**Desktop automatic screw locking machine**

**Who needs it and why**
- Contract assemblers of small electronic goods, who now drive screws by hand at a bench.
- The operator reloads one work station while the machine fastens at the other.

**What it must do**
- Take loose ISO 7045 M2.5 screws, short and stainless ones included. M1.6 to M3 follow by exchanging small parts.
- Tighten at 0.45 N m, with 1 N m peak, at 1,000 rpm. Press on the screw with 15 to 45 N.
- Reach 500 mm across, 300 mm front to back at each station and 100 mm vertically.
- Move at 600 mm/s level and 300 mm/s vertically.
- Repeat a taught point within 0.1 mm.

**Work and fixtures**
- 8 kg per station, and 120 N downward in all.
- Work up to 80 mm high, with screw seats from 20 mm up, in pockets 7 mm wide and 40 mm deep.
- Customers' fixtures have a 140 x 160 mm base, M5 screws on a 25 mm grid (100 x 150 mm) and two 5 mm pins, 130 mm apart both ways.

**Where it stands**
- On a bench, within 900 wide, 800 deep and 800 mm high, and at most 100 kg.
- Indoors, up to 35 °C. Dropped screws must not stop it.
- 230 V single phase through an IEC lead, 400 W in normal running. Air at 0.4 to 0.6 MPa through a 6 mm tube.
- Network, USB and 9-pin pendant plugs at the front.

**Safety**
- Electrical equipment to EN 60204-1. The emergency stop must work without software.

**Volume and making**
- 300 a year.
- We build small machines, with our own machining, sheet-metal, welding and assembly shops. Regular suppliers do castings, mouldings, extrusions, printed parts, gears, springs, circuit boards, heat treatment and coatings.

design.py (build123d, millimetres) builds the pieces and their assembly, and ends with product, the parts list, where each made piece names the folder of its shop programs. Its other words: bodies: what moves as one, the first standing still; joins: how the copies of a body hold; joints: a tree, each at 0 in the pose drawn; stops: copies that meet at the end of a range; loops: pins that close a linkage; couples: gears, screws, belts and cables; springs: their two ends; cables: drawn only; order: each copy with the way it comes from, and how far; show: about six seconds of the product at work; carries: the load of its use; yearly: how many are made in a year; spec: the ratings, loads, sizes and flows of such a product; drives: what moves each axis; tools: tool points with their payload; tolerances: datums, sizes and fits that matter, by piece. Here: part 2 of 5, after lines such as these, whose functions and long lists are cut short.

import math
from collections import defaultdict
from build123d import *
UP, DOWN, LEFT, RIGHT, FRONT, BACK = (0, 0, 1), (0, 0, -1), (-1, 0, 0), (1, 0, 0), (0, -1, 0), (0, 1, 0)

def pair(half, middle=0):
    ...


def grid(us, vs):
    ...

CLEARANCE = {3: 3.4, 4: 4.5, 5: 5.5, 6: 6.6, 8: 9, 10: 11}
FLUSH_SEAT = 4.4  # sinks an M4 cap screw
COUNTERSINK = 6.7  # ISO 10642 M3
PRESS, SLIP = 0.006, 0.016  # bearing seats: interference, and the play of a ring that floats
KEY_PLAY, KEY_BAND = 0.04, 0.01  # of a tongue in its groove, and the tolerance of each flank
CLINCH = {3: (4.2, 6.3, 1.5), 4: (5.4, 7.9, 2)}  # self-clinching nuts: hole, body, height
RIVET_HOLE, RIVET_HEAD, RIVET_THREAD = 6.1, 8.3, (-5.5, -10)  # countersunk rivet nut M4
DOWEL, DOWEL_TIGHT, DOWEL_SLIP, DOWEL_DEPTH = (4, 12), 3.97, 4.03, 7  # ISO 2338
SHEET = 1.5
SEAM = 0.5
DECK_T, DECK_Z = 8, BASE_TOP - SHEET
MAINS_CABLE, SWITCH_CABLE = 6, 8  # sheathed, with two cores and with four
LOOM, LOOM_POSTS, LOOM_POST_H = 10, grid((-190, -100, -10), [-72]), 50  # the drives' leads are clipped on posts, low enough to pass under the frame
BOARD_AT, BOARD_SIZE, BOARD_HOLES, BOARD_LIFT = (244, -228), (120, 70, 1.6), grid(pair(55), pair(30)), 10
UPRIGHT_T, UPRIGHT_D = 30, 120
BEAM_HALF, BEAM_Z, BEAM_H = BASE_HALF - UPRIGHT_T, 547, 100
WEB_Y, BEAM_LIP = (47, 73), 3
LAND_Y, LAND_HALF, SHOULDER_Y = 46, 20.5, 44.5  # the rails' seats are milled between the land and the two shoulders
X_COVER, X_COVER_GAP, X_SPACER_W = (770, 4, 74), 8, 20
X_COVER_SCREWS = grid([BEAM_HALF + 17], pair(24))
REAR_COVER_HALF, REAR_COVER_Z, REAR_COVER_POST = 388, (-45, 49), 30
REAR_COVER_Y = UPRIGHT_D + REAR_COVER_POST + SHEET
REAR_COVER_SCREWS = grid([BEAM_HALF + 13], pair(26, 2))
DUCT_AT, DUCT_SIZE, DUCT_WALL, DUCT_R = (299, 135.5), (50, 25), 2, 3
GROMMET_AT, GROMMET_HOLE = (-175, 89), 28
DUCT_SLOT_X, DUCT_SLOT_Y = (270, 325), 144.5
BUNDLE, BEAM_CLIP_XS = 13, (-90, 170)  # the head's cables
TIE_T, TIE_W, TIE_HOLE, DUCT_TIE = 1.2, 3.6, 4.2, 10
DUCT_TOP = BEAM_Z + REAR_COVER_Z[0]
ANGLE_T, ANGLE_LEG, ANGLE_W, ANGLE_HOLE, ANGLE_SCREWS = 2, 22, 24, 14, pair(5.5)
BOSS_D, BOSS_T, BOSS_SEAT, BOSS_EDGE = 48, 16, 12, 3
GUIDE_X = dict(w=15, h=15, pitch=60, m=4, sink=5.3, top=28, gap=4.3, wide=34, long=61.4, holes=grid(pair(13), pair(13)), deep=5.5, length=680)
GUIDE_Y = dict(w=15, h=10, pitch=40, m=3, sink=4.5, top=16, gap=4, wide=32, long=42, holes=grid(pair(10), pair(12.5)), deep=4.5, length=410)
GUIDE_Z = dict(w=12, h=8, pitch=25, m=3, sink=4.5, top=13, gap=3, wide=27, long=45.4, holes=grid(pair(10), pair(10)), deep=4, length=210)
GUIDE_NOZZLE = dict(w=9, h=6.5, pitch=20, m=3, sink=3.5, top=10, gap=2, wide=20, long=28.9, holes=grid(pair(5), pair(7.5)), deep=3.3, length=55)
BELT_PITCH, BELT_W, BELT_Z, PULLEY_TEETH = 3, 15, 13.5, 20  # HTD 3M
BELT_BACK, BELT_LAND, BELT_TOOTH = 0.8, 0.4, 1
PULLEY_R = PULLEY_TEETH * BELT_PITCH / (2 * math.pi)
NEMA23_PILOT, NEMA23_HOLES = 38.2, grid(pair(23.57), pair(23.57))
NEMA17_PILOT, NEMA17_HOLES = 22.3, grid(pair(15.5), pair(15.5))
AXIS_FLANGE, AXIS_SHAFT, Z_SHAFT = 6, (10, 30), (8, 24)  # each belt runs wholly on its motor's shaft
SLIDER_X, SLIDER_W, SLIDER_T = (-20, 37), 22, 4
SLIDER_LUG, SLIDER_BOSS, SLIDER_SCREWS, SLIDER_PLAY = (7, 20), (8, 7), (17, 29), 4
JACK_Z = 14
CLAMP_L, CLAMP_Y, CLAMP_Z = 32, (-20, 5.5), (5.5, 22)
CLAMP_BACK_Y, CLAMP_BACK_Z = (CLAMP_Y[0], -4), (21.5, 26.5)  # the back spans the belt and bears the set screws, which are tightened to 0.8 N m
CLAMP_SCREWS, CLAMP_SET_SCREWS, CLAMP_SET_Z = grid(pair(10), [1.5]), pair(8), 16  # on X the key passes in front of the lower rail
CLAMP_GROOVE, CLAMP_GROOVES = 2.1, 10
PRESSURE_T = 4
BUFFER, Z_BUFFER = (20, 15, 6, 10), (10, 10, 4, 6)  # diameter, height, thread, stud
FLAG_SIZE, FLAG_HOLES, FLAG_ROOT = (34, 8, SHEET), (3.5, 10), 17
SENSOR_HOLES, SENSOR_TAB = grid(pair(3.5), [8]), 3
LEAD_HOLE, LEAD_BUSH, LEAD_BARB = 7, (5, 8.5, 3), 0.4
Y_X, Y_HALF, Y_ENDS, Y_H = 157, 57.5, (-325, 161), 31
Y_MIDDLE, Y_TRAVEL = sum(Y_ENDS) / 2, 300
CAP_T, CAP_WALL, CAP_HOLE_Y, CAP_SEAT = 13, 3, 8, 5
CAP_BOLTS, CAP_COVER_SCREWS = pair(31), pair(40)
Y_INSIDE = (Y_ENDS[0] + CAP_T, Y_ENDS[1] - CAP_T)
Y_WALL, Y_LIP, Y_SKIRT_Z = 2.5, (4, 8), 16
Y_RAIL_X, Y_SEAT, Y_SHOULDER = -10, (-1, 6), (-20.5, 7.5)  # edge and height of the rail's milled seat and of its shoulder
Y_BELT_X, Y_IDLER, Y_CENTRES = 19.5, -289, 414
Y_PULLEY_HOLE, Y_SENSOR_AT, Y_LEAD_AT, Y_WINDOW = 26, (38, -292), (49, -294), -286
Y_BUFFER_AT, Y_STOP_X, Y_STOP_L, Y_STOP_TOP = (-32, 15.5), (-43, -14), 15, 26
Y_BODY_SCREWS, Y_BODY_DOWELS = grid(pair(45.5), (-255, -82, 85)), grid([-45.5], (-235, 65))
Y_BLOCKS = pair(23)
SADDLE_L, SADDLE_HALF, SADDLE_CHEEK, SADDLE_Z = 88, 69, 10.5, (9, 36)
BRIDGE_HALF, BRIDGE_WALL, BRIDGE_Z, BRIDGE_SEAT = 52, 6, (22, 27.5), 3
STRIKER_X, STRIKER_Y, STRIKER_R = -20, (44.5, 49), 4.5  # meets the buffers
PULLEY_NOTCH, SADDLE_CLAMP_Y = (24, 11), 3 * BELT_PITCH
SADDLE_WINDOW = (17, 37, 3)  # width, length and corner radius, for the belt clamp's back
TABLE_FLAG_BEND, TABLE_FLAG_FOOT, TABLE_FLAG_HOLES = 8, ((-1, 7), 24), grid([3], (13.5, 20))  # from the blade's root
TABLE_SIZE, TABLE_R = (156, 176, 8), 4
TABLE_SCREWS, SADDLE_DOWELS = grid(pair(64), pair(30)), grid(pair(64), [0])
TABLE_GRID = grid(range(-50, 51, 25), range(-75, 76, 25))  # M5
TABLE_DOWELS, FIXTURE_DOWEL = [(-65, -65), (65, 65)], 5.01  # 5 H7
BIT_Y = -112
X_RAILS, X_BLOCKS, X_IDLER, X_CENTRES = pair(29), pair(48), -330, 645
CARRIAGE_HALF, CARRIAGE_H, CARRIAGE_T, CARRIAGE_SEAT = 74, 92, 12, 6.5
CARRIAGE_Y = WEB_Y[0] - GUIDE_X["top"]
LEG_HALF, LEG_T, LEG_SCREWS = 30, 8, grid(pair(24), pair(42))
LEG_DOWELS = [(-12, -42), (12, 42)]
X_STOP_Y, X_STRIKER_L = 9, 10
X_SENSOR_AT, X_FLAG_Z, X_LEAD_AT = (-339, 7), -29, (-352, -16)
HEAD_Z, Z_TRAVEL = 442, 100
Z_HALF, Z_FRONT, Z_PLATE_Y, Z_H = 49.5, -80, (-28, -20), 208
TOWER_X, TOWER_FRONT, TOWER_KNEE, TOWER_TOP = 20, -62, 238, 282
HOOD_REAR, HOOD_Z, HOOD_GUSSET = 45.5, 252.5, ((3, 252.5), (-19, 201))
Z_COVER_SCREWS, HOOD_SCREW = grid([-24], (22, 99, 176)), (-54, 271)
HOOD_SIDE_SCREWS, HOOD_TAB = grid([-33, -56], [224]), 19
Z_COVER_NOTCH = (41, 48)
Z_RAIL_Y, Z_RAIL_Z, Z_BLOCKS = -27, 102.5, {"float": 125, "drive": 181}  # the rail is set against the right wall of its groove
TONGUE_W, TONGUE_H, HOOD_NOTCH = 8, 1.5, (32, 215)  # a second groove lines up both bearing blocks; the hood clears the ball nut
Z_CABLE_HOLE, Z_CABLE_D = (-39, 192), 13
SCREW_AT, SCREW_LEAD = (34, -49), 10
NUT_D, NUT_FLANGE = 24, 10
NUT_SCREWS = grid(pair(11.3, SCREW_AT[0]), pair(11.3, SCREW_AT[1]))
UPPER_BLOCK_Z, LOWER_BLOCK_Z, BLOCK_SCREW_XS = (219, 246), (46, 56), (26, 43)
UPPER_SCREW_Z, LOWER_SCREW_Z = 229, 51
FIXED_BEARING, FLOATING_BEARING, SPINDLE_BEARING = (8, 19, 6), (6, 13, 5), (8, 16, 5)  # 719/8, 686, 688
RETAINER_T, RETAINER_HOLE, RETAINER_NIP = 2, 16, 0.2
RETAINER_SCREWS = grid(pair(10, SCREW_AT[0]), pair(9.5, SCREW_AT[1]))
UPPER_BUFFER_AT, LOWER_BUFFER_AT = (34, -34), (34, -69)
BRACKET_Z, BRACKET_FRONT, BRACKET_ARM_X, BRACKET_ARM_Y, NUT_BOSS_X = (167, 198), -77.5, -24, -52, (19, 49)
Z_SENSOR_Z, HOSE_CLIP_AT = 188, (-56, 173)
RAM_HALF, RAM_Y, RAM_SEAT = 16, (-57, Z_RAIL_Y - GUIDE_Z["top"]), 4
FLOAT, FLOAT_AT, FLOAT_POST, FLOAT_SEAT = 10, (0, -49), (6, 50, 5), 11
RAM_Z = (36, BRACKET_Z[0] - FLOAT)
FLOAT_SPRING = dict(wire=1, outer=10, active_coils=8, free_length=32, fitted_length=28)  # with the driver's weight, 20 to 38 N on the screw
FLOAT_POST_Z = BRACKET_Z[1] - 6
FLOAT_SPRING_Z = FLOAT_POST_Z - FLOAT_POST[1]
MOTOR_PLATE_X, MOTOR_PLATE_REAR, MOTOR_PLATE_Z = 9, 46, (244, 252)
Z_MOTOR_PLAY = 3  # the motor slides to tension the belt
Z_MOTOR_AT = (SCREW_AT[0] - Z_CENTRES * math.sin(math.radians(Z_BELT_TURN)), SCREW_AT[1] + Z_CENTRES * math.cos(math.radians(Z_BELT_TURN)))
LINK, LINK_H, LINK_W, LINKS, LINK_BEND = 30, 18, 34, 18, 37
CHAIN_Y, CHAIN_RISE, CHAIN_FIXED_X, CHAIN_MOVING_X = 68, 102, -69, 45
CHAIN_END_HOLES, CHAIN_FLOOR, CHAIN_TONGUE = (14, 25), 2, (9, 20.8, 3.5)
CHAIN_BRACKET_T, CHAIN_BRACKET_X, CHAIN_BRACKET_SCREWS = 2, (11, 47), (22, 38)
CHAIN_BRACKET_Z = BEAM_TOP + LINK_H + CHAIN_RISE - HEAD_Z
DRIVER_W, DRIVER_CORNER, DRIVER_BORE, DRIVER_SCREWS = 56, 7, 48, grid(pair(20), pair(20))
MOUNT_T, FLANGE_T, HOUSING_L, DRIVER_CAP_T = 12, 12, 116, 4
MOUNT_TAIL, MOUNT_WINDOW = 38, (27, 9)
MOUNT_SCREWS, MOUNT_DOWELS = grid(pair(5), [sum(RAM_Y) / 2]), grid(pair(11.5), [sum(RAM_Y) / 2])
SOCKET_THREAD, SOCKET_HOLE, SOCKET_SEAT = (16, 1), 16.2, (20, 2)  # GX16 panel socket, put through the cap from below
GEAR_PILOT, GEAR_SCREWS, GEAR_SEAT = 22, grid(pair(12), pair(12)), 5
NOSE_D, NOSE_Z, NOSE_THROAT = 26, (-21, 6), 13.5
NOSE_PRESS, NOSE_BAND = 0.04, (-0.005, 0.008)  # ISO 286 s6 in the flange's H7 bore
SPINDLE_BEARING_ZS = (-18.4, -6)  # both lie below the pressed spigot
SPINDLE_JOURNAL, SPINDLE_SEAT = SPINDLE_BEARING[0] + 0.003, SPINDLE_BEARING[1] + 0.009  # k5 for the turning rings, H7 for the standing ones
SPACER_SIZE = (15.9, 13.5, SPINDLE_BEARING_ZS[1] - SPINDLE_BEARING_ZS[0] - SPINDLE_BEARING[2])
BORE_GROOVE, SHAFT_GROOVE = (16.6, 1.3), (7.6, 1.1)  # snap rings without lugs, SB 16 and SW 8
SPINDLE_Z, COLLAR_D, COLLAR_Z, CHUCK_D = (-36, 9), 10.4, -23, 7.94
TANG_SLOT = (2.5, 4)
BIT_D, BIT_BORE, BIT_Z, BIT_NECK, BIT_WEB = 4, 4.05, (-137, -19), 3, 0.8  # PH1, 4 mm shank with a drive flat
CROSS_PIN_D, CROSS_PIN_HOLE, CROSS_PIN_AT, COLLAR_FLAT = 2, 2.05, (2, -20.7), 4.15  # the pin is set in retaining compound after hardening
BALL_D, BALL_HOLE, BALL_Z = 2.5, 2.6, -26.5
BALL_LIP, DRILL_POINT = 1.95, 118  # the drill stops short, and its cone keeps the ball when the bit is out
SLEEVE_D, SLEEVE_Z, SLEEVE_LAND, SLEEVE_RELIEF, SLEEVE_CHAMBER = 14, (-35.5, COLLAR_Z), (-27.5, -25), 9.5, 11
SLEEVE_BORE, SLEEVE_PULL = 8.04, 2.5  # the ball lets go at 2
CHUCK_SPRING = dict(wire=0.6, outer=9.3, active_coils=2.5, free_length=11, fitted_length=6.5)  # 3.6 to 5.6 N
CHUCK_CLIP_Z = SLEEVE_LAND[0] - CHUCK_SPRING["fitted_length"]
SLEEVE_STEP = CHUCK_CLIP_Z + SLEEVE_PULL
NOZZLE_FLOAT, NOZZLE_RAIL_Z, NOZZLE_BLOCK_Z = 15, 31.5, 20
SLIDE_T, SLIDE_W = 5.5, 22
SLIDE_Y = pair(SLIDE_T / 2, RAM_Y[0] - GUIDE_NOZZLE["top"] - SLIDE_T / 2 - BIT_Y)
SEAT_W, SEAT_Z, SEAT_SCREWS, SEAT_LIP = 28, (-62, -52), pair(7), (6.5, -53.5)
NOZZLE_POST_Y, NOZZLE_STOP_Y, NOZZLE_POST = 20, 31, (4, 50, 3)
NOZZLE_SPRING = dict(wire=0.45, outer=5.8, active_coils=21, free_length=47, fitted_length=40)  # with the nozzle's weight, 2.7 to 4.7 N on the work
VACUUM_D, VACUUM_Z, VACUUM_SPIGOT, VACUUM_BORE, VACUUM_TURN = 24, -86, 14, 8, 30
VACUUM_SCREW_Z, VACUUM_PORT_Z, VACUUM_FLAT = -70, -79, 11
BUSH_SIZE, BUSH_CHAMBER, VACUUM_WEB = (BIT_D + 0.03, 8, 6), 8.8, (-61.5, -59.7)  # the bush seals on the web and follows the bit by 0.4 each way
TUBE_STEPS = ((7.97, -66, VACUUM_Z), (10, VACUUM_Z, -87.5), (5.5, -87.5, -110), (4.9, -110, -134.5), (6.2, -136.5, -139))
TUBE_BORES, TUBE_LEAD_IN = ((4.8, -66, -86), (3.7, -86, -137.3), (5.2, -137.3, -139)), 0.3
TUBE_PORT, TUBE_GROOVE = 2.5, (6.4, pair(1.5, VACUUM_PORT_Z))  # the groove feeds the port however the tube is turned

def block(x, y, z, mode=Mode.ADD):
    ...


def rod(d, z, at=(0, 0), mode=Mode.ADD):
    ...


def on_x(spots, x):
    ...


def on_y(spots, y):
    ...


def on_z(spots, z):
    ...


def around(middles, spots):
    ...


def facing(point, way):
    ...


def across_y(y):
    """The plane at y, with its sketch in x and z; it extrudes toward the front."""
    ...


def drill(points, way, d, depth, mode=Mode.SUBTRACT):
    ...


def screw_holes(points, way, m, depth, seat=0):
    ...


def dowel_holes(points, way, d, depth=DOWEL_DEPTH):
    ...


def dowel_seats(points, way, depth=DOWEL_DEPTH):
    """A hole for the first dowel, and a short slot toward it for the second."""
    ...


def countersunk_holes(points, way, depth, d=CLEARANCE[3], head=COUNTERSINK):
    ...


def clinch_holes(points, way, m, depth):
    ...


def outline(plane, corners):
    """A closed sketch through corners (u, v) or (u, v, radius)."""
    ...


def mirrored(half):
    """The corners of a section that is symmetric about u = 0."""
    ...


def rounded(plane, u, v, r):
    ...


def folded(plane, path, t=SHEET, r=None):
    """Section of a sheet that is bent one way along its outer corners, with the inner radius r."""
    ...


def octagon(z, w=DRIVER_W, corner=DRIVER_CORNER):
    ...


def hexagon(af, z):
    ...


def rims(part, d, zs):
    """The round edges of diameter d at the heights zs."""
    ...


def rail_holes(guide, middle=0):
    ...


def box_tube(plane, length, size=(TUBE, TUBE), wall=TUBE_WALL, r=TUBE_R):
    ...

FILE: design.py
def make_cover_spacer():
    with BuildPart() as spacer:
        block(pair(X_SPACER_W / 2), (-X_COVER_GAP, 0), pair(X_COVER[2] / 2))
        screw_holes([(0, 0, z) for _, z in X_COVER_SCREWS], FRONT, 4, X_COVER_GAP)
    return spacer.part


def make_beam_rear_cover():
    """Both cable ways are open to the front, so that it comes off with the cables in place."""
    (low, high), y, x = REAR_COVER_Z, REAR_COVER_Y, REAR_COVER_HALF
    front, behind = WEB_Y[1] + SEAM, UPRIGHT_D + SEAM
    with BuildPart() as cover:
        extrude(folded(Plane.YZ, [(front, low), (y, low), (y, high), (front, high)]), x - 2 * SHEET, both=True)
        for side in pair(1):
            block((side * (BEAM_HALF - SEAM), side * x), (0, behind), (low, high), Mode.SUBTRACT)
        extrude(folded(Plane.XY.offset(low + 2 * SHEET), mirrored([(x, behind), (x, y)])), high - low - 4 * SHEET)
        extrude(rounded(Plane.XY.offset(low), DUCT_SLOT_X, (0, DUCT_SLOT_Y), 3.5), SHEET, mode=Mode.SUBTRACT)
        screw_holes(on_y(mirrored(REAR_COVER_SCREWS), y), FRONT, 5, SHEET)
        drill([(*GROMMET_AT, high)], DOWN, GROMMET_HOLE, SHEET)
        block(pair(GROMMET_HOLE / 2 - 1, GROMMET_AT[0]), (0, GROMMET_AT[1]), (high - SHEET, high), Mode.SUBTRACT)
        clinch_holes([(DUCT_AT[0] + DUCT_SIZE[0] / 2 + ANGLE_HOLE, DUCT_AT[1] + s, low) for s in ANGLE_SCREWS], UP, 4, SHEET)
    return cover.part


def make_cable_duct():
    length = DUCT_TOP - DECK_Z
    with BuildPart() as duct:
        box_tube(Plane.XY, length, DUCT_SIZE, DUCT_WALL, DUCT_R)
        drill(on_x(grid(pair((BUNDLE + TIE_T) / 2), [length - DUCT_TIE]), -DUCT_SIZE[0] / 2), RIGHT, TIE_HOLE, DUCT_WALL)
    return duct.part


def make_duct_bracket():
    with BuildPart() as bracket:
        extrude(folded(Plane.YZ, [(ANGLE_LEG, 0), (0, 0), (0, ANGLE_LEG)], ANGLE_T), ANGLE_W / 2, both=True)
        screw_holes(on_z(grid(ANGLE_SCREWS, [ANGLE_HOLE]), 0), UP, 5, ANGLE_T)
    return bracket.part


def make_tension_boss():
    with BuildPart() as boss:
        rod(BOSS_D, (0, BOSS_T))
        fillet(rims(boss, BOSS_D, [BOSS_T]), BOSS_EDGE)
        screw_holes([(0, 0, BOSS_T)], DOWN, 4, BOSS_T, BOSS_SEAT)
    return boss.part


# Belt drives
def make_tensioner():
    with BuildPart() as slider:
        extrude(rounded(Plane.XY, SLIDER_X, pair(SLIDER_W / 2), 3), SLIDER_LUG[1])
        block((SLIDER_X[0] + SLIDER_LUG[0], SLIDER_X[1]), pair(SLIDER_W / 2), (SLIDER_T, SLIDER_LUG[1]), Mode.SUBTRACT)
        rod(SLIDER_BOSS[0], (0, SLIDER_BOSS[1]))
        with BuildSketch():
            with Locations(*grid(SLIDER_SCREWS, [0])):
                SlotCenterToCenter(SLIDER_PLAY, CLEARANCE[4])
        extrude(amount=SLIDER_T, mode=Mode.SUBTRACT)
        drill([(0, 0, 0)], UP, 5, SLIDER_BOSS[1])
        drill([(SLIDER_X[0], 0, JACK_Z)], RIGHT, 4, SLIDER_LUG[0])
    return slider.part


CLAMP_JAW_Y, PRESSURE_Y = BELT_LAND - PULLEY_R, -PULLEY_R - BELT_BACK - PRESSURE_T
CLAMP_GROOVE_XS = [(k - (CLAMP_GROOVES - 1) / 2) * BELT_PITCH for k in range(CLAMP_GROOVES)]
CLAMP_SLOT_Z = (CLAMP_Z[0], CLAMP_BACK_Z[0])


def make_belt_clamp():
    with BuildPart() as clamp:
        block(pair(CLAMP_L / 2), CLAMP_Y, CLAMP_Z)
        block(pair(CLAMP_L / 2), CLAMP_BACK_Y, CLAMP_BACK_Z)
        drill(on_z(grid(CLAMP_GROOVE_XS, [CLAMP_JAW_Y]), CLAMP_SLOT_Z[0]), UP, CLAMP_GROOVE, CLAMP_SLOT_Z[1] - CLAMP_SLOT_Z[0])
        block(pair(CLAMP_L / 2), (PRESSURE_Y - SEAM, CLAMP_JAW_Y), CLAMP_SLOT_Z, Mode.SUBTRACT)
        drill(on_z(CLAMP_SCREWS, CLAMP_Z[1]), DOWN, 3, 8)
        drill(on_y(grid(CLAMP_SET_SCREWS, [CLAMP_SET_Z]), CLAMP_Y[0]), BACK, 4, PRESSURE_Y - CLAMP_Y[0])
    return clamp.part


def make_pressure_plate():
    with BuildPart() as plate:
        block(pair(CLAMP_L / 2), (0, PRESSURE_T), CLAMP_SLOT_Z)
    return plate.part


def make_home_flag():
    with BuildPart() as flag:
        extrude(rounded(Plane.XY, (0, FLAG_SIZE[0]), pair(FLAG_SIZE[1] / 2), 1), FLAG_SIZE[2])
        screw_holes(on_z(grid(FLAG_HOLES, [0]), 0), UP, 3, FLAG_SIZE[2])
    return flag.part


def make_table_flag():
    """Its blade passes right through the switch's slot."""
    (left, right), length = TABLE_FLAG_FOOT
    blade, h = pair(SHEET / 2), FLAG_SIZE[1]
    with BuildPart() as flag:
        extrude(folded(across_y(TABLE_FLAG_BEND), [(blade[0], -h), (blade[0], 0), (right, 0)]), TABLE_FLAG_BEND)
        extrude(outline(Plane.YZ.offset(blade[0]), [(0, -h), (0, -2 * SHEET), (-SHEET, -2 * SHEET), (-SHEET, 0), (-FLAG_ROOT, 0), (-FLAG_ROOT, -h)]), SHEET)
        flat, clear = blade[0] + 2 * SHEET, TABLE_FLAG_BEND + SHEET
        extrude(outline(Plane.XY, [(right, TABLE_FLAG_BEND), (right, length), (left, length), (left, clear), (flat, clear), (flat, TABLE_FLAG_BEND)]), -SHEET)
        screw_holes(on_z(TABLE_FLAG_HOLES, 0), DOWN, 3, SHEET)
    return flag.part


# Y modules
Y_RAIL_EDGE = Y_RAIL_X - GUIDE_Y["w"] / 2


def y_body_extrusion(stock=0):
    """stock lies on the rail's seat and on its shoulder."""
    lip, (right, seat), (left, top) = Y_HALF - Y_LIP[0], Y_SEAT, Y_SHOULDER
    ridge = [(left, Y_WALL, 1), (left, top), (Y_RAIL_EDGE + stock, top), (Y_RAIL_EDGE + stock, seat + stock), (right, seat + stock), (right, Y_WALL, 1)]
    extrude(outline(across_y(Y_INSIDE[1]), ridge + mirrored([(lip, Y_WALL, 1), (lip, Y_LIP[1]), (Y_HALF, Y_LIP[1]), (Y_HALF, 0)])), Y_INSIDE[1] - Y_INSIDE[0])


def make_y_body():
    (left, right), lip, end = pair(SLIDER_W / 2 + SEAM, Y_BELT_X), Y_HALF - Y_LIP[0], Y_IDLER + SLIDER_X[1] + SLIDER_PLAY
    window = [(left, Y_ENDS[0]), (lip, Y_ENDS[0]), (lip, Y_WINDOW, 3.5), (right, Y_WINDOW), (right, end, 3.5), (left, end, 3.5)]
    with BuildPart() as body:
        y_body_extrusion()
        extrude(outline(Plane.XY, window), Y_H, mode=Mode.SUBTRACT)
        drill([(Y_BELT_X, Y_IDLER + Y_CENTRES, 0)], UP, Y_PULLEY_HOLE, Y_WALL)
        drill(on_z(grid([Y_RAIL_X], rail_holes(GUIDE_Y, Y_MIDDLE)), 0), UP, 3, Y_SEAT[1])
        screw_holes(on_z(Y_BODY_SCREWS, 0), UP, 4, Y_WALL)
        dowel_seats(on_z(Y_BODY_DOWELS, 0), UP)
    return body.part


def make_y_cover():
    half = (Y_ENDS[1] - Y_ENDS[0]) / 2
    inner, under = Y_HALF - Y_WALL, Y_H - Y_WALL
    with BuildPart() as cover:
        extrude(outline(Plane.XZ, mirrored([(inner, under), (inner, Y_SKIRT_Z), (Y_HALF, Y_SKIRT_Z), (Y_HALF, Y_H, 1.5)])), half - CAP_WALL - SEAM, both=True)
        countersunk_holes(on_z(grid(CAP_COVER_SCREWS, pair(half - CAP_HOLE_Y)), Y_H), DOWN, Y_WALL)
    return cover.part


def make_y_end_cap():
    top = Y_H - Y_WALL
    with BuildPart() as cap:
        extrude(outline(across_y(CAP_WALL), mirrored([(Y_HALF, 0), (Y_HALF, Y_H, 1.5)])), CAP_WALL)
        extrude(outline(across_y(CAP_T), mirrored([(Y_HALF - Y_WALL - SEAM, 0), (Y_HALF - Y_WALL - SEAM, top)])), CAP_T - CAP_WALL)
        screw_holes(on_z(grid(CAP_BOLTS, [CAP_HOLE_Y]), top), DOWN, 4, top, CAP_SEAT)
        drill(on_z(grid(CAP_COVER_SCREWS, [CAP_HOLE_Y]), top), DOWN, 3, 8)
        screw_holes(on_y(grid(pair(Y_BELT_X), [JACK_Z]), 0), BACK, 4, CAP_T)
    return cap.part


def make_y_stop_block():
    """Its foot stands on the body's floor, beside the rail's shoulder."""
    (left, right), heel, over = Y_STOP_X, Y_SHOULDER[0] - 2, Y_SHOULDER[1] + 1
    with BuildPart() as stop:
        extrude(outline(Plane.XZ, [(left, Y_WALL), (heel, Y_WALL), (heel, over, 3.5), (right, over), (right, Y_STOP_TOP), (left, Y_STOP_TOP)]), Y_STOP_L / 2, both=True)
        drill(on_y([Y_BUFFER_AT], Y_STOP_L / 2), FRONT, BUFFER[2], Y_STOP_L)
        drill([(-Y_BELT_X, Y_STOP_L / 2, JACK_Z)], FRONT, 4, Y_STOP_L)
    return stop.part


SADDLE_BLOCK_SCREWS = around(grid([Y_RAIL_X], Y_BLOCKS), [(v, u) for u, v in GUIDE_Y["holes"]])
SADDLE_CLAMP_SCREWS = [(Y_BELT_X - v, SADDLE_CLAMP_Y + u) for u, v in CLAMP_SCREWS]


def make_saddle():
    cheek, wall, link = SADDLE_HALF - SADDLE_CHEEK, BRIDGE_HALF - BRIDGE_WALL, Y_SKIRT_Z - 1
    half = [(wall, BRIDGE_Z[0]), (wall, SADDLE_Z[0]), (SADDLE_HALF, SADDLE_Z[0]), (SADDLE_HALF, SADDLE_Z[1]), (cheek, SADDLE_Z[1]), (cheek, link), (BRIDGE_HALF, link), (BRIDGE_HALF, BRIDGE_Z[1])]
    with BuildPart() as saddle:
        extrude(outline(Plane.XZ, mirrored(half)), SADDLE_L / 2, both=True)
        for side in pair(1):
            root, tip = side * SADDLE_L / 2, side * STRIKER_Y[1]
            tab = [(-wall, 0), (-wall, tip), (STRIKER_X, tip), (STRIKER_X, root, STRIKER_R), (0, root), (0, 0)]
            extrude(outline(Plane.XY.offset(BRIDGE_Z[0]), tab), BRIDGE_Z[1] - BRIDGE_Z[0])
            striker = [(-BRIDGE_HALF, 0), (-BRIDGE_HALF, tip), (STRIKER_X, tip), (STRIKER_X, side * STRIKER_Y[0]), (-wall, side * STRIKER_Y[0], STRIKER_R), (-wall, 0)]
            extrude(outline(Plane.XY.offset(SADDLE_Z[0]), striker), BRIDGE_Z[1] - SADDLE_Z[0])
            extrude(outline(Plane.XY.offset(SADDLE_Z[0]), [(-cheek, 0), (-cheek, root), (-BRIDGE_HALF, root, STRIKER_R), (-BRIDGE_HALF, tip), (-wall, tip), (-wall, 0)]), link - SADDLE_Z[0])
            extrude(rounded(Plane.XY, pair(PULLEY_NOTCH[0] / 2, Y_BELT_X), pair(PULLEY_NOTCH[1], root), 8.5), SADDLE_Z[1], mode=Mode.SUBTRACT)
        w, length, r = SADDLE_WINDOW
        extrude(rounded(Plane.XY, pair(w / 2, Y_BELT_X - sum(CLAMP_BACK_Y) / 2), pair(length / 2, SADDLE_CLAMP_Y), r), BRIDGE_Z[1], mode=Mode.SUBTRACT)
        screw_holes(on_z(SADDLE_BLOCK_SCREWS + SADDLE_CLAMP_SCREWS, BRIDGE_Z[1]), DOWN, 3, BRIDGE_Z[1] - BRIDGE_Z[0], BRIDGE_SEAT)
        drill(on_z(around([(Y_SENSOR_AT[0], -SADDLE_L / 2)], TABLE_FLAG_HOLES), BRIDGE_Z[1]), DOWN, 3, BRIDGE_Z[1] - BRIDGE_Z[0])
        drill(on_z(TABLE_SCREWS, SADDLE_Z[1]), DOWN, 4, 9)
        dowel_holes(on_z(SADDLE_DOWELS, SADDLE_Z[1]), DOWN, DOWEL_TIGHT)
    return saddle.part


def make_table():
    w, length, t = TABLE_SIZE
    with BuildPart() as table:
        extrude(rounded(Plane.XY, pair(w / 2), pair(length / 2), TABLE_R), t)
        screw_holes(on_z(TABLE_SCREWS, t), DOWN, 4, t, FLUSH_SEAT)
        drill(on_z(TABLE_GRID, t), DOWN, 5, t)
        dowel_holes(on_z(TABLE_DOWELS, t), DOWN, FIXTURE_DOWEL, t)
        dowel_seats(on_z(SADDLE_DOWELS, t), DOWN, t)
    return table.part


# X carriage and Z axis
CARRIAGE_BLOCK_SCREWS = around(grid(X_BLOCKS, X_RAILS), GUIDE_X["holes"])


def make_x_carriage():
    front, h, boss = CARRIAGE_Y - CARRIAGE_T, CARRIAGE_H / 2, LAND_Y - CLAMP_Z[1]
    with BuildPart() as carriage:
        block(pair(CARRIAGE_HALF), (front, CARRIAGE_Y), pair(h))
        block(pair(CLAMP_L / 2), (CARRIAGE_Y, boss), (CLAMP_BACK_Y[1] + SEAM, CLAMP_Y[1]))
        for side in pair(1):
            block(pair(LEG_HALF), (Z_PLATE_Y[1], front), (side * (h - LEG_T), side * h))
            block((side * (CARRIAGE_HALF - X_STRIKER_L), side * CARRIAGE_HALF), pair(BUFFER[0] / 2, X_STOP_Y), pair(BUFFER[0] / 2))
        screw_holes(on_y(CARRIAGE_BLOCK_SCREWS, front), BACK, 4, CARRIAGE_T)
        screw_holes(on_y(CLAMP_SCREWS, front), BACK, 3, boss - front, CARRIAGE_SEAT)
        drill(on_y(LEG_SCREWS, Z_PLATE_Y[1]), BACK, 4, 11)
        dowel_holes(on_y(LEG_DOWELS, Z_PLATE_Y[1]), BACK, DOWEL_TIGHT)
        drill([(FLAG_ROOT - CARRIAGE_HALF - s, front, X_FLAG_Z) for s in FLAG_HOLES], BACK, 3, CARRIAGE_T)
    return carriage.part


Z_PLATE_MIDDLE = sum(Z_PLATE_Y) / 2
Z_PLATE_SCREWS = around([(0, BEAM_Z - HEAD_Z)], LEG_SCREWS)
Z_FLAG_X = BRACKET_ARM_X - SHEET / 2


def make_z_plate():
    front, t, top = Z_PLATE_Y[0], Z_PLATE_Y[1] - Z_PLATE_Y[0], MOTOR_PLATE_Z[0]
    with BuildPart() as plate:
        extrude(outline(across_y(Z_PLATE_Y[1]), [(-Z_HALF, 0), (Z_HALF, 0), (Z_HALF, top), (TOWER_X, top), (TOWER_X, Z_H - 1, 1.5), (-Z_HALF, Z_H - 1)]), t)
        block((-GUIDE_Z["w"] / 2 - SEAM, GUIDE_Z["w"] / 2), (front, Z_RAIL_Y), (0, top), Mode.SUBTRACT)
        block(pair(TONGUE_W / 2, SCREW_AT[0]), (front, front + TONGUE_H + SEAM), (0, top), Mode.SUBTRACT)
        screw_holes(on_y(Z_PLATE_SCREWS, front), BACK, 4, t, FLUSH_SEAT)
        screw_holes(on_y(grid(BLOCK_SCREW_XS, (UPPER_SCREW_Z, LOWER_SCREW_Z)), front), BACK, 4, t)
        drill(on_y(grid([0], rail_holes(GUIDE_Z, Z_RAIL_Z)) + around([(Z_FLAG_X, Z_SENSOR_Z)], SENSOR_HOLES), front), BACK, 3, t)
        dowel_seats(on_y(around([(0, BEAM_Z - HEAD_Z)], LEG_DOWELS), front), BACK, t)
        drill(on_y([Z_CABLE_HOLE], front), BACK, Z_CABLE_D, t)
        drill(on_z(grid(BLOCK_SCREW_XS, [Z_PLATE_MIDDLE]), top), DOWN, 4, 10.5)
        for side in pair(1):
            drill(on_x(Z_COVER_SCREWS, side * Z_HALF), (-side, 0, 0), 3, 6.5)
    return plate.part


def tongue(z):
    block(pair((TONGUE_W - KEY_PLAY) / 2, SCREW_AT[0]), pair(TONGUE_H, Z_PLATE_Y[0]), z)


def make_upper_bearing_block():
    low, top = UPPER_BLOCK_Z
    with BuildPart() as housing:
        block((TOWER_X, Z_HALF), (TOWER_FRONT + SEAM, Z_PLATE_Y[0]), (low, top - RETAINER_NIP))
        tongue((low, MOTOR_PLATE_Z[0] - SEAM))
        rod(FIXED_BEARING[1] - PRESS, (top - 2 * FIXED_BEARING[2], top), SCREW_AT, Mode.SUBTRACT)
        rod(FIXED_BEARING[1] - 4, (low, top), SCREW_AT, Mode.SUBTRACT)
        chamfer(rims(housing, FIXED_BEARING[1] - PRESS, [top - RETAINER_NIP]), 0.4)
        drill(on_z(RETAINER_SCREWS, top), DOWN, 3, 8)
        drill(on_y(grid(BLOCK_SCREW_XS, [UPPER_SCREW_Z]), Z_PLATE_Y[0]), FRONT, 4, 10.5)
        drill(on_x(HOOD_SIDE_SCREWS, TOWER_X), RIGHT, 3, 6.5)
        drill([(*UPPER_BUFFER_AT, low)], UP, Z_BUFFER[2], Z_BUFFER[3] + 3)
    return housing.part


def make_bearing_retainer():
    with BuildPart() as plate:
        extrude(rounded(Plane.XY, pair(13.5, SCREW_AT[0]), pair(12.8, SCREW_AT[1]), 2), RETAINER_T)
        rod(RETAINER_HOLE, (0, RETAINER_T), SCREW_AT, Mode.SUBTRACT)
        screw_holes(on_z(RETAINER_SCREWS, 0), UP, 3, RETAINER_T)
    return plate.part


def make_lower_bearing_block():
    low, top = LOWER_BLOCK_Z
    with BuildPart() as housing:
        block((TOWER_X, NUT_BOSS_X[1]), (BRACKET_FRONT, Z_PLATE_Y[0]), LOWER_BLOCK_Z)
        tongue(LOWER_BLOCK_Z)
        rod(FLOATING_BEARING[1] + SLIP, (top - FLOATING_BEARING[2] - 1, top), SCREW_AT, Mode.SUBTRACT)
        rod(FLOATING_BEARING[1] - 2, LOWER_BLOCK_Z, SCREW_AT, Mode.SUBTRACT)
        chamfer(rims(housing, FLOATING_BEARING[1] + SLIP, [top]), 0.4)
        drill(on_y(grid(BLOCK_SCREW_XS, [LOWER_SCREW_Z]), Z_PLATE_Y[0]), FRONT, 4, 10.5)
        drill([(*LOWER_BUFFER_AT, top)], DOWN, 4, top - low)
    return housing.part


def make_nut_bracket():
    (left, right), rear = NUT_BOSS_X, Z_PLATE_Y[0] - 1
    plan = [(-RAM_HALF, RAM_Y[1]), (left, RAM_Y[1], 3.5), (left, rear), (right, rear), (right, BRACKET_FRONT, 2), (left, BRACKET_FRONT), (left, RAM_Y[0], 3.5),
            (-RAM_HALF - 1, RAM_Y[0], 3.5), (-RAM_HALF - 1, BRACKET_FRONT), (BRACKET_ARM_X, BRACKET_FRONT), (BRACKET_ARM_X, BRACKET_ARM_Y), (-RAM_HALF, BRACKET_ARM_Y, 3.5)]
    with BuildPart() as bracket:
        extrude(outline(Plane.XY.offset(BRACKET_Z[0]), plan), BRACKET_Z[1] - BRACKET_Z[0])
        rod(NUT_D + 0.5, BRACKET_Z, SCREW_AT, Mode.SUBTRACT)
        rod(CLEARANCE[FLOAT_POST[0]], BRACKET_Z, FLOAT_AT, Mode.SUBTRACT)
        rod(FLOAT_SEAT, (BRACKET_Z[0], FLOAT_SPRING_Z + FLOAT_SPRING["fitted_length"]), FLOAT_AT, Mode.SUBTRACT)
        rod(FLOAT_SEAT, (FLOAT_POST_Z, BRACKET_Z[1]), FLOAT_AT, Mode.SUBTRACT)
        drill(on_z(NUT_SCREWS, BRACKET_Z[1]), DOWN, 4, 13)
        screw_holes(on_y(around([(0, Z_BLOCKS["drive"])], GUIDE_Z["holes"]), RAM_Y[0]), BACK, 3, RAM_Y[1] - RAM_Y[0], RAM_SEAT)
        drill([(BRACKET_ARM_X, BRACKET_FRONT + s, Z_SENSOR_Z) for s in FLAG_HOLES], RIGHT, 3, -RAM_HALF - 1 - BRACKET_ARM_X)
        drill(on_x([HOSE_CLIP_AT], BRACKET_ARM_X), RIGHT, 4, 8)
    return bracket.part


def make_ram():
    t = RAM_Y[1] - RAM_Y[0]
    with BuildPart() as ram:
        block(pair(RAM_HALF), RAM_Y, RAM_Z)
        rod(FLOAT_SEAT, (FLOAT_SPRING_Z, RAM_Z[1]), FLOAT_AT, Mode.SUBTRACT)
        drill([(*FLOAT_AT, FLOAT_SPRING_Z)], DOWN, FLOAT_POST[2], 12)
        screw_holes(on_y(around([(0, Z_BLOCKS["float"])], GUIDE_Z["holes"]), RAM_Y[0]), BACK, 3, t, RAM_SEAT)
        drill(on_y(grid([0], rail_holes(GUIDE_NOZZLE, RAM_Z[0] + NOZZLE_RAIL_Z)), RAM_Y[0]), BACK, 3, 7)
        drill(on_z(MOUNT_SCREWS, RAM_Z[0]), UP, 4, 11)
        dowel_holes(on_z(MOUNT_DOWELS, RAM_Z[0]), UP, DOWEL_TIGHT)
    return ram.part


def make_z_motor_plate():
    low, top = MOTOR_PLATE_Z
    with BuildPart() as plate:
        block((MOTOR_PLATE_X, Z_HALF), (Z_PLATE_Y[0] + SEAM, MOTOR_PLATE_REAR), MOTOR_PLATE_Z)
        with BuildSketch(Plane.XY.offset(low)), Locations(Z_MOTOR_AT):
            SlotCenterToCenter(Z_MOTOR_PLAY, NEMA17_PILOT, rotation=90)
            with Locations(*NEMA17_HOLES):
                SlotCenterToCenter(Z_MOTOR_PLAY, CLEARANCE[3], rotation=90)
        extrude(amount=top - low, mode=Mode.SUBTRACT)
        screw_holes(on_z(grid(BLOCK_SCREW_XS, [Z_PLATE_MIDDLE]), top), DOWN, 4, top - low)
        drill(on_y(grid(CHAIN_BRACKET_SCREWS, [(low + top) / 2]), MOTOR_PLATE_REAR), FRONT, 3, 8)
    return plate.part


def make_chain_bracket():
    y, top = MOTOR_PLATE_REAR, CHAIN_BRACKET_Z + CHAIN_BRACKET_T
    with BuildPart() as bracket:
        extrude(folded(Plane.YZ.offset(CHAIN_BRACKET_X[0]), [(y, MOTOR_PLATE_Z[0]), (y, top), (CHAIN_Y + LINK_W / 2, top)], CHAIN_BRACKET_T), CHAIN_BRACKET_X[1] - CHAIN_BRACKET_X[0])
        screw_holes(on_y(grid(CHAIN_BRACKET_SCREWS, [sum(MOTOR_PLATE_Z) / 2]), y), BACK, 3, CHAIN_BRACKET_T)
        clinch_holes([(CHAIN_MOVING_X - s, CHAIN_Y, top) for s in CHAIN_END_HOLES], DOWN, 3, CHAIN_BRACKET_T)
    return bracket.part

def make_z_cover():
    x, rear, bend, top = Z_HALF + SHEET, HOOD_GUSSET[1][0], 2 * SHEET, TOWER_TOP + SHEET
    edge = Z_H + SHEET - bend
    cheek = [(Z_FRONT + bend, HOOD_GUSSET[1][1]), (Z_FRONT + bend, Z_H + 7), (TOWER_FRONT - SHEET, TOWER_KNEE), (TOWER_FRONT - SHEET, top, 3), (HOOD_REAR, top, 3), (HOOD_REAR, HOOD_Z, 2), (*HOOD_GUSSET[0], 6), HOOD_GUSSET[1]]
    with BuildPart() as cover:
        extrude(folded(Plane.XY, mirrored([(x, rear), (x, Z_FRONT)])), edge)
        extrude(folded(Plane.YZ.offset(bend - x), [(Z_FRONT, edge - 5), (Z_FRONT, Z_H + SHEET), (rear, Z_H + SHEET)]), x - bend + TOWER_X - SHEET - SEAM)
        block((-x, -Z_HALF), (Z_FRONT + bend, rear), (edge, Z_H + SHEET))
        block((MOTOR_PLATE_X - SEAM, TOWER_X), (Z_PLATE_Y[0], rear), (Z_H, top), Mode.SUBTRACT)
        extrude(outline(Plane.YZ.offset(Z_HALF), cheek), SHEET)
        extrude(rounded(across_y(Z_FRONT + SHEET), pair(Z_COVER_NOTCH[0] / 2), pair(Z_COVER_NOTCH[1]), 2), SHEET, mode=Mode.SUBTRACT)
        screw_holes(on_x([*Z_COVER_SCREWS, HOOD_SCREW], x), LEFT, 3, SHEET)
        screw_holes(on_x(Z_COVER_SCREWS, -x), RIGHT, 3, SHEET)
    return cover.part


def make_z_hood():
    left, front, top, bend = TOWER_X - SHEET, TOWER_FRONT - SHEET, TOWER_TOP + SHEET, 2 * SHEET
    foot = Z_H + SHEET + 1
    wall = [(front + bend, HOOD_Z), (front + bend, TOWER_KNEE), (Z_FRONT + bend, foot), (Z_PLATE_Y[0], foot), (Z_PLATE_Y[0], HOOD_Z)]
    with BuildPart() as hood:
        extrude(folded(across_y(HOOD_REAR - bend), [(left, HOOD_Z), (left, top), (Z_HALF, top), (Z_HALF, top - HOOD_TAB)]), HOOD_REAR - front - 2 * bend)
        extrude(outline(Plane.YZ.offset(left), wall), SHEET)
        block((left, TOWER_X), pair(HOOD_NOTCH[0] / 2, SCREW_AT[1]), (foot, HOOD_NOTCH[1]), Mode.SUBTRACT)
        extrude(folded(Plane.YZ.offset(left + bend), [(front, HOOD_Z), (front, top), (HOOD_REAR, top), (HOOD_REAR, HOOD_Z)]), Z_HALF - left - 2 * bend)
        extrude(folded(Plane.YZ.offset(left + bend), [(TOWER_FRONT, HOOD_Z), (TOWER_FRONT, TOWER_KNEE), (Z_FRONT + SHEET, Z_H)]), Z_HALF - left - 2 * bend)
        screw_holes(on_x(HOOD_SIDE_SCREWS, left), RIGHT, 3, SHEET)
        clinch_holes(on_x([HOOD_SCREW], Z_HALF), LEFT, 3, SHEET)
    return hood.part


# Driver
def make_driver_mount():
    a, b, tail = DRIVER_W / 2, DRIVER_W / 2 - DRIVER_CORNER, MOUNT_TAIL / 2
    with BuildPart() as mount:
        extrude(outline(Plane.XY, mirrored([(b, -a), (a, -b), (a, b), (tail, a + b - tail, 6), (tail, RAM_Y[1] - BIT_Y)])), -MOUNT_T)
        extrude(rounded(Plane.XY, pair(MOUNT_WINDOW[0] / 2), pair(MOUNT_WINDOW[1] / 2, sum(SLIDE_Y) / 2), 3.5), -MOUNT_T, mode=Mode.SUBTRACT)
        rod(NOSE_D + 0.1, (-MOUNT_T, 0), mode=Mode.SUBTRACT)
        chamfer(rims(mount, NOSE_D + 0.1, [0]), 0.4)
        screw_holes(on_z(DRIVER_SCREWS, -MOUNT_T), UP, 3, MOUNT_T)
        drill([(0, NOZZLE_POST_Y, -MOUNT_T)], UP, NOZZLE_POST[2], MOUNT_T)
        screw_holes(on_z(around([(0, -BIT_Y)], MOUNT_SCREWS), -MOUNT_T), UP, 4, MOUNT_T, FLUSH_SEAT)
        dowel_seats(on_z(around([(0, -BIT_Y)], MOUNT_DOWELS), 0), DOWN)
    return mount.part


def make_driver_flange():
    with BuildPart() as flange:
        extrude(octagon(0), FLANGE_T)
        rod(GEAR_PILOT, (0, FLANGE_T), mode=Mode.SUBTRACT)
        chamfer(rims(flange, GEAR_PILOT, (0, FLANGE_T)), 0.4)
        screw_holes(on_z(DRIVER_SCREWS, 0), UP, 3, FLANGE_T)
        screw_holes(on_z(GEAR_SCREWS, 0), UP, 3, FLANGE_T, GEAR_SEAT)
    return flange.part


def make_driver_housing():
    with BuildPart() as housing:
        extrude(octagon(0), HOUSING_L)
        rod(DRIVER_BORE, (0, HOUSING_L), mode=Mode.SUBTRACT)
        drill(on_z(DRIVER_SCREWS, 0), UP, 3, 8)
        drill(on_z(DRIVER_SCREWS, HOUSING_L), DOWN, 3, 8)
    return housing.part


def make_driver_cap():
    with BuildPart() as cap:
        extrude(octagon(0), DRIVER_CAP_T)
        rod(SOCKET_HOLE, (0, DRIVER_CAP_T), mode=Mode.SUBTRACT)
        rod(SOCKET_SEAT[0], (0, SOCKET_SEAT[1]), mode=Mode.SUBTRACT)
        countersunk_holes(on_z(DRIVER_SCREWS, DRIVER_CAP_T), DOWN, DRIVER_CAP_T)
    return cap.part


NOSE_SHOULDER_Z = SPINDLE_BEARING_ZS[1] + SPINDLE_BEARING[2]


def make_driver_nose():
    with BuildPart() as nose:
        rod(NOSE_D, (NOSE_Z[0], 0))
        rod(GEAR_PILOT + NOSE_PRESS, (0, NOSE_Z[1]))
        rod(NOSE_THROAT, NOSE_Z, mode=Mode.SUBTRACT)
        rod(SPINDLE_SEAT, (NOSE_Z[0], NOSE_SHOULDER_Z), mode=Mode.SUBTRACT)
        chamfer(rims(nose, NOSE_D, [NOSE_Z[0]]), 1.5)
        chamfer(rims(nose, GEAR_PILOT + NOSE_PRESS, [NOSE_Z[1]]) + rims(nose, SPINDLE_SEAT, [NOSE_Z[0]]), 0.4)
        rod(BORE_GROOVE[0], (SPINDLE_BEARING_ZS[0] - BORE_GROOVE[1], SPINDLE_BEARING_ZS[0]), mode=Mode.SUBTRACT)
    return nose.part


def make_bearing_spacer():
    with BuildPart() as spacer:
        rod(SPACER_SIZE[0], (0, SPACER_SIZE[2]))
        rod(SPACER_SIZE[1], (0, SPACER_SIZE[2]), mode=Mode.SUBTRACT)
    return spacer.part


SPINDLE_GROOVE_ZS = (CHUCK_CLIP_Z - SHAFT_GROOVE[1], NOSE_SHOULDER_Z)


def make_spindle():
    low, top = SPINDLE_Z
    with BuildPart() as spindle:
        rod(CHUCK_D, (low, COLLAR_Z))
        rod(COLLAR_D, (COLLAR_Z, SPINDLE_BEARING_ZS[0]))
        rod(SPINDLE_JOURNAL, (SPINDLE_BEARING_ZS[0], top))
        chamfer(rims(spindle, CHUCK_D, [low]) + rims(spindle, SPINDLE_JOURNAL, [top]), 0.3)
        for z in SPINDLE_GROOVE_ZS:
            rod(COLLAR_D, (z, z + SHAFT_GROOVE[1]), mode=Mode.SUBTRACT)
            rod(SHAFT_GROOVE[0], (z, z + SHAFT_GROOVE[1]))
        rod(BIT_BORE, (low, BIT_Z[1]), mode=Mode.SUBTRACT)
        block(pair(COLLAR_D), pair(TANG_SLOT[0] / 2), (top - TANG_SLOT[1], top), Mode.SUBTRACT)
        block((COLLAR_FLAT, COLLAR_D), pair(COLLAR_D), (COLLAR_Z, SPINDLE_BEARING_ZS[0]), Mode.SUBTRACT)
        drill(on_x([CROSS_PIN_AT], COLLAR_D / 2), LEFT, CROSS_PIN_HOLE, COLLAR_D)
        drill([(BALL_LIP, 0, BALL_Z)], RIGHT, BALL_HOLE, CHUCK_D)
        with Locations(facing((BALL_LIP, 0, BALL_Z), LEFT)):
            Cone(BALL_HOLE / 2, 0, BALL_HOLE / 2 / math.tan(math.radians(DRILL_POINT / 2)), align=(Align.CENTER, Align.CENTER, Align.MIN), mode=Mode.SUBTRACT)
    return spindle.part


def make_chuck_sleeve():
    with BuildPart() as sleeve:
        rod(SLEEVE_D, SLEEVE_Z)
        chamfer(rims(sleeve, SLEEVE_D, SLEEVE_Z), 0.4)
        rod(SLEEVE_BORE, SLEEVE_Z, mode=Mode.SUBTRACT)
        rod(SLEEVE_RELIEF, (SLEEVE_LAND[1], SLEEVE_Z[1]), mode=Mode.SUBTRACT)
        rod(SLEEVE_RELIEF, (SLEEVE_STEP, SLEEVE_LAND[0]), mode=Mode.SUBTRACT)
        rod(SLEEVE_CHAMBER, (SLEEVE_Z[0], SLEEVE_STEP), mode=Mode.SUBTRACT)
        chamfer(rims(sleeve, SLEEVE_BORE, [SLEEVE_LAND[1]]), 0.5)
    return sleeve.part


# Nozzle
SLIDE_SCREWS = around([(0, NOZZLE_BLOCK_Z)], [(v, u) for u, v in GUIDE_NOZZLE["holes"]])
SEAT_MIDDLE = sum(SEAT_Z) / 2


def make_nozzle_slide():
    with BuildPart() as slide:
        extrude(rounded(across_y(SLIDE_Y[1]), pair(SLIDE_W / 2), (SEAT_Z[0], NOZZLE_BLOCK_Z + 10), 2), SLIDE_T)
        screw_holes(on_y(SLIDE_SCREWS + grid(SEAT_SCREWS, [SEAT_MIDDLE]), SLIDE_Y[0]), BACK, 3, SLIDE_T)
    return slide.part


def make_nozzle_seat():
    with BuildPart() as seat:
        rod(SEAT_W, SEAT_Z)
        block(pair(SEAT_W / 2), (0, SLIDE_Y[0]), SEAT_Z)
        rod(VACUUM_SPIGOT, (SEAT_Z[0], SEAT_LIP[1]), mode=Mode.SUBTRACT)
        chamfer(rims(seat, VACUUM_SPIGOT, [SEAT_Z[0]]), 0.4)
        rod(SEAT_LIP[0], SEAT_Z, mode=Mode.SUBTRACT)
        screw_holes([(0, NOZZLE_POST_Y, SEAT_Z[0])], UP, NOZZLE_POST[0], SEAT_Z[1] - SEAT_Z[0])
        drill(on_y(grid(SEAT_SCREWS, [SEAT_MIDDLE]), SLIDE_Y[0]), FRONT, 3, 8)
        drill([(0, NOZZLE_STOP_Y, SEAT_Z[0])], UP, 4, SEAT_Z[1] - SEAT_Z[0])
        drill([(-SEAT_W / 2, 0, SEAT_MIDDLE)], RIGHT, 4, SEAT_W / 2)
    return seat.part


VACUUM_TOP = SEAT_LIP[1] - SEAM


def make_vacuum_head():
    with BuildPart() as head:
        rod(VACUUM_D, (VACUUM_Z, SEAT_Z[0]))
        rod(VACUUM_SPIGOT - 0.04, (SEAT_Z[0], VACUUM_TOP))
        chamfer(rims(head, VACUUM_D, [VACUUM_Z]) + rims(head, VACUUM_SPIGOT - 0.04, [VACUUM_TOP]), 0.5)
        rod(VACUUM_BORE, (VACUUM_Z, VACUUM_WEB[0]), mode=Mode.SUBTRACT)
        rod(TUBE_BORES[0][0], VACUUM_WEB, mode=Mode.SUBTRACT)
        rod(BUSH_CHAMBER, (VACUUM_WEB[1], VACUUM_TOP), mode=Mode.SUBTRACT)
        for side in pair(1):
            block(pair(VACUUM_D), (side * VACUUM_FLAT, side * VACUUM_D), (VACUUM_Z, SEAT_Z[0]), Mode.SUBTRACT)
        drill([(0, 0, VACUUM_SCREW_Z)], FRONT, 4, VACUUM_FLAT)
        drill([(0, 0, VACUUM_PORT_Z)], BACK, 5, VACUUM_FLAT)
    return head.part


def make_suction_tube():
    with BuildPart() as tube:
        for d, *z in TUBE_STEPS:
            rod(d, z)
        chamfer(rims(tube, TUBE_STEPS[0][0], [TUBE_STEPS[0][1]]), 0.4)
        (neck, _, high), (cup, low, tip) = TUBE_STEPS[-2:]
        revolve(outline(Plane.XZ, [(0, high), (neck / 2, high), (cup / 2, low), (0, low)]), Axis.Z)
        rod(VACUUM_BORE, TUBE_GROOVE[1], mode=Mode.SUBTRACT)
        rod(*TUBE_GROOVE)
        for d, *z in TUBE_BORES:
            rod(d, z, mode=Mode.SUBTRACT)
        chamfer(rims(tube, TUBE_BORES[-1][0], [tip]), TUBE_LEAD_IN)
        drill([(0, 0, VACUUM_PORT_Z)], BACK, TUBE_PORT, VACUUM_BORE)
    return tube.part


def make_spring(sizes):
    with BuildPart() as spring:
        rod(sizes["outer"], (0, sizes["fitted_length"]))
        rod(sizes["outer"] - 2 * sizes["wire"], (0, sizes["fitted_length"]), mode=Mode.SUBTRACT)
    return spring.part


def make_float_spring():
    return make_spring(FLOAT_SPRING)


def make_nozzle_spring():
    return make_spring(NOZZLE_SPRING)


def make_chuck_spring():
    return make_spring(CHUCK_SPRING)


def make_interface_board():
    with BuildPart() as board:
        block(pair(BOARD_SIZE[0] / 2), pair(BOARD_SIZE[1] / 2), (0, BOARD_SIZE[2]))
        drill(on_z(BOARD_HOLES, 0), UP, 3.2, BOARD_SIZE[2])
    return board.part


# Standard parts
CAP_HEADS = {3: (5.5, 2.5), 4: (7, 3), 5: (8.5, 4), 6: (10, 5), 8: (13, 6)}  # ISO 4762: head, key
BUTTON_HEADS = {3: (5.7, 1.65, 2), 4: (7.6, 2.2, 2.5), 5: (9.5, 2.75, 3)}  # ISO 7380: head, height, key
STUD = 8
P_CLIPS = {BUNDLE: (12, 1.4, 14.5, 5.3), LOOM: (10, 1.2, 13, 4.4), SWITCH_CABLE: (10, 1.2, 12, 4.4), MAINS_CABLE: (10, 1.2, 11, 4.4), 4: (10, 1.2, 10, 4.4)}  # band, its thickness, reach to the screw, hole
P_CLIP_GAP, RING_T, RING_BARREL, WASHER_T, STUD_FLANGE = 0.2, 0.75, 3.3, 0.5, 1
RING_END = (17, 0, RING_BARREL / 2)


def make_cap_screw(m, length):
    head, key = CAP_HEADS[m]
    with BuildPart() as screw:
        rod(m, (-length, 0))
        rod(head, (0, m))
        extrude(hexagon(key, m), -0.55 * m, mode=Mode.SUBTRACT)
    return screw.part


def make_button_screw(m, length):
    head, h, key = BUTTON_HEADS[m]
    with BuildPart() as screw:
        rod(m, (-length, 0))
        rod(head, (0, h))
        fillet(rims(screw, head, [h]), 0.85 * h)
        extrude(hexagon(key, h), -0.6 * h, mode=Mode.SUBTRACT)
    return screw.part


def make_countersunk_screw(length):
    with BuildPart() as screw:
        revolve(outline(Plane.XZ, [(0, 0), (COUNTERSINK / 2, 0), (1.5, 1.5 - COUNTERSINK / 2), (1.5, -length), (0, -length)]), Axis.Z)
        extrude(hexagon(2, 0), -1.3, mode=Mode.SUBTRACT)
    return screw.part


def make_set_screw(m, length):
    with BuildPart() as screw:
        rod(m, (-length, 0))
        chamfer(rims(screw, m, [-length]), 0.12 * m)
        extrude(hexagon(m / 2, 0), -0.4 * length, mode=Mode.SUBTRACT)
    return screw.part


def make_shoulder_screw(d, length, m):
    with BuildPart() as screw:
        rod(d - 0.03, (-length, 0))
        rod(m, (-length - m - 3, -length))
        rod(1.7 * d, (0, 0.75 * d))
        extrude(hexagon(d / 2, 0.75 * d), -0.4 * d, mode=Mode.SUBTRACT)
    return screw.part


def make_nut(m, af, h):
    with BuildPart() as nut:
        extrude(hexagon(af, 0), h)
        rod(m, (0, h), mode=Mode.SUBTRACT)
    return nut.part


def make_standoff(m, length, stud=STUD):
    with BuildPart() as post:
        extrude(hexagon(CAP_HEADS[m][0], 0), length)
        rod(m, (length - stud if stud else 0, length), mode=Mode.SUBTRACT)
        if stud:
            rod(m, (-stud, 0))
    return post.part


def make_clinch_nut(m):
    shank, d, h = CLINCH[m]
    with BuildPart() as nut:
        rod(d, (0, h))
        rod(shank, (-0.9, 0))
        rod(m, pair(h), mode=Mode.SUBTRACT)
    return nut.part


def make_rivet_nut():
    (neck, end), r, head = RIVET_THREAD, RIVET_HOLE / 2, RIVET_HEAD / 2
    with BuildPart() as nut:
        revolve(outline(Plane.XZ, [(2.35, 0), (head, 0), (r, r - head), (r, end), (2, end), (2, neck), (2.35, neck)]), Axis.Z)
    return nut.part


def make_weld_stud():  # ISO 13918 PT M4 x 10
    with BuildPart() as stud:
        rod(5.5, (0, STUD_FLANGE))
        rod(4, (0, 10))
    return stud.part


def make_lock_nut():
    with BuildPart() as nut:
        extrude(octagon(0, 14, 1.5), 6.5)
        rod(8, (0, 6.5), mode=Mode.SUBTRACT)
        drill([(7, 0, 3.25)], LEFT, 1.6, 1.5)  # socket of its locking screw
    return nut.part


def make_ring(bore, d, h):
    with BuildPart() as ring:
        rod(d, (0, h))
        rod(bore, (0, h), mode=Mode.SUBTRACT)
    return ring.part


def make_inner_ring(bore, d, h):
    return make_ring(bore, bore + 0.32 * (d - bore), h)


def make_outer_ring(bore, d, h):
    return make_ring(bore + 0.32 * (d - bore) + 0.06, d, h)


def make_circlip(bore, d, t):
    with BuildPart() as clip:
        rod(d, (0, t))
        rod(bore, (0, t), mode=Mode.SUBTRACT)
        block((0, d), pair(0.8), (0, t), Mode.SUBTRACT)
    return clip.part


def make_ball():
    with BuildPart() as ball:
        Sphere(BALL_D / 2)
    return ball.part


def make_dowel_pin():
    with BuildPart() as pin:
        rod(DOWEL[0], (0, DOWEL[1]))
        chamfer(pin.edges().filter_by(GeomType.CIRCLE), 0.4)
    return pin.part


def make_cross_pin():
    with BuildPart() as pin:
        rod(CROSS_PIN_D + 0.008, (0, 8))  # m6
        chamfer(pin.edges().filter_by(GeomType.CIRCLE), 0.2)
    return pin.part


def make_buffer(d, h, m, stud):
    with BuildPart() as buffer:
        rod(d, (0, h))
        fillet(rims(buffer, d, [h]), 1)
        rod(m, (-stud, 0))
    return buffer.part


def make_grommet(hole, bore, t):
    with BuildPart() as grommet:
        rod(hole, (-t, 0))
        for z in (-t - 2, 0):
            rod(hole + 3, (z, z + 2))
        rod(bore, pair(t + 2), mode=Mode.SUBTRACT)
    return grommet.part


def make_lead_bush():
    bore, flange, t = LEAD_BUSH
    r, tip = LEAD_HOLE / 2 - 0.03, -DECK_T - 2.5
    with BuildPart() as bush:
        revolve(outline(Plane.XZ, [(bore / 2, t), (flange / 2, t), (flange / 2, 0), (r, 0), (r, -DECK_T - 0.2), (r + LEAD_BARB, -DECK_T - 0.2), (r - 0.3, tip), (bore / 2, tip)]), Axis.Z)
        block(pair(flange), pair(0.75), (tip, -1), Mode.SUBTRACT)
        block(pair(0.75), pair(flange), (tip, -1), Mode.SUBTRACT)
    return bush.part


def make_p_clip(d, eye=None):
    """The cable runs along y over the origin."""
    w, t, reach, hole = P_CLIPS[d]
    r, bend, end, middle, leg = (d + t) / 2, 1 + t / 2, reach + w / 2, d / 2 + t, 1.5 * t + P_CLIP_GAP
    fall = math.asin((middle - leg - bend) / (r + bend))
    x = (r + bend) * math.cos(fall)
    with BuildPart() as clip:
        with BuildLine(Plane.XZ) as path:
            Line((end, t / 2), (0, t / 2))
            CenterArc((0, middle), r, -90, -270 - math.degrees(fall))
            CenterArc((x, leg + bend), bend, 180 - math.degrees(fall), 90 + math.degrees(fall))
            Line((x, leg), (end, leg))
        with BuildSketch(Plane((end, 0, t / 2), x_dir=BACK, z_dir=LEFT)):
            Rectangle(w, t)
        sweep(path=path.line)
        rod(eye or hole, pair(5), (reach, 0), Mode.SUBTRACT)
        fillet(clip.edges().filter_by(Axis.Z).group_by(Axis.X)[-1], 0.4 * w)
    return clip.part


def make_cable_tie(w, h, r):
    """Drawn tight round a bundle along y and its anchor, whose back lies on z = 0."""
    with BuildPart() as tie:
        for t, mode in ((TIE_T, Mode.ADD), (0, Mode.SUBTRACT)):
            extrude(outline(Plane.XZ, mirrored([(w / 2 + t, -t, 0.3 + t), (w / 2 + t, h + t, r + t)])), TIE_W / 2, both=True, mode=mode)
        block(pair(3.2), pair(3.1), (h, h + 4.6))
    return tie.part


FOOT_D, FOOT_PAD, FOOT_STEM = 56, 7, (31, 62)


def make_foot():
    with BuildPart() as foot:
        revolve(outline(Plane.XZ, [(0, FOOT_PAD), (FOOT_D / 2, FOOT_PAD), (FOOT_D / 2, 16, 2), (16, 27), (0, 27)]), Axis.Z)
        with PolarLocations(FOOT_D / 2 + 1.5, 16):
            rod(5, (FOOT_PAD, 18), mode=Mode.SUBTRACT)
        extrude(hexagon(14, 27), FOOT_STEM[0] - 27)
        rod(10, FOOT_STEM)
    return foot.part


def make_foot_pad():
    with BuildPart() as pad:
        rod(FOOT_D, (0, FOOT_PAD))
        fillet(rims(pad, FOOT_D, [0]), 2)
    return pad.part


# Guides and drives
def rail_section(g, x, play):
    w, h = g["w"] / 2 + play, g["h"]
    waist = w - 0.09 * g["w"]
    return outline(Plane.YZ.offset(x), mirrored([(w, 0), (w, 0.45 * h + play), (waist, 0.58 * h + play), (waist, 0.68 * h - play), (w, 0.8 * h - play), (w, h + play)]))


def make_rail(g):
    with BuildPart() as rail:
        extrude(rail_section(g, 0, 0), g["length"] / 2, both=True)
        screw_holes(on_z(grid(rail_holes(g), [0]), g["h"]), DOWN, g["m"], g["h"], g["sink"])
    return rail.part


def make_guide_block(g):
    with BuildPart() as runner:
        block(pair(g["long"] / 2), pair(g["wide"] / 2 - 0.4), (g["gap"], g["top"] - 0.6))
        block(pair(0.33 * g["long"]), pair(g["wide"] / 2), (g["gap"], g["top"]))
        extrude(rail_section(g, 0, 0.04), g["long"], both=True, mode=Mode.SUBTRACT)
        drill(on_z(g["holes"], g["top"]), DOWN, g["m"], g["deep"])
    return runner.part


AXIS_MOTOR_LEAD, Z_MOTOR_LEAD = (-35, 0, -76), (-26, 0, -76)


def make_axis_motor():
    with BuildPart() as motor:
        extrude(octagon(0, 60, 3), -AXIS_FLANGE)
        extrude(octagon(0, 59, 18), -65)
        extrude(octagon(-65, 58, 17.5), -20)  # encoder
        rod(38.1, (0, 1.6))
        drill([AXIS_MOTOR_LEAD], RIGHT, 11, 7, Mode.ADD)
        rod(AXIS_SHAFT[0] + 0.06, (-60, 2), mode=Mode.SUBTRACT)
        drill(on_z(NEMA23_HOLES, 0), DOWN, 5.1, AXIS_FLANGE)
    return motor.part
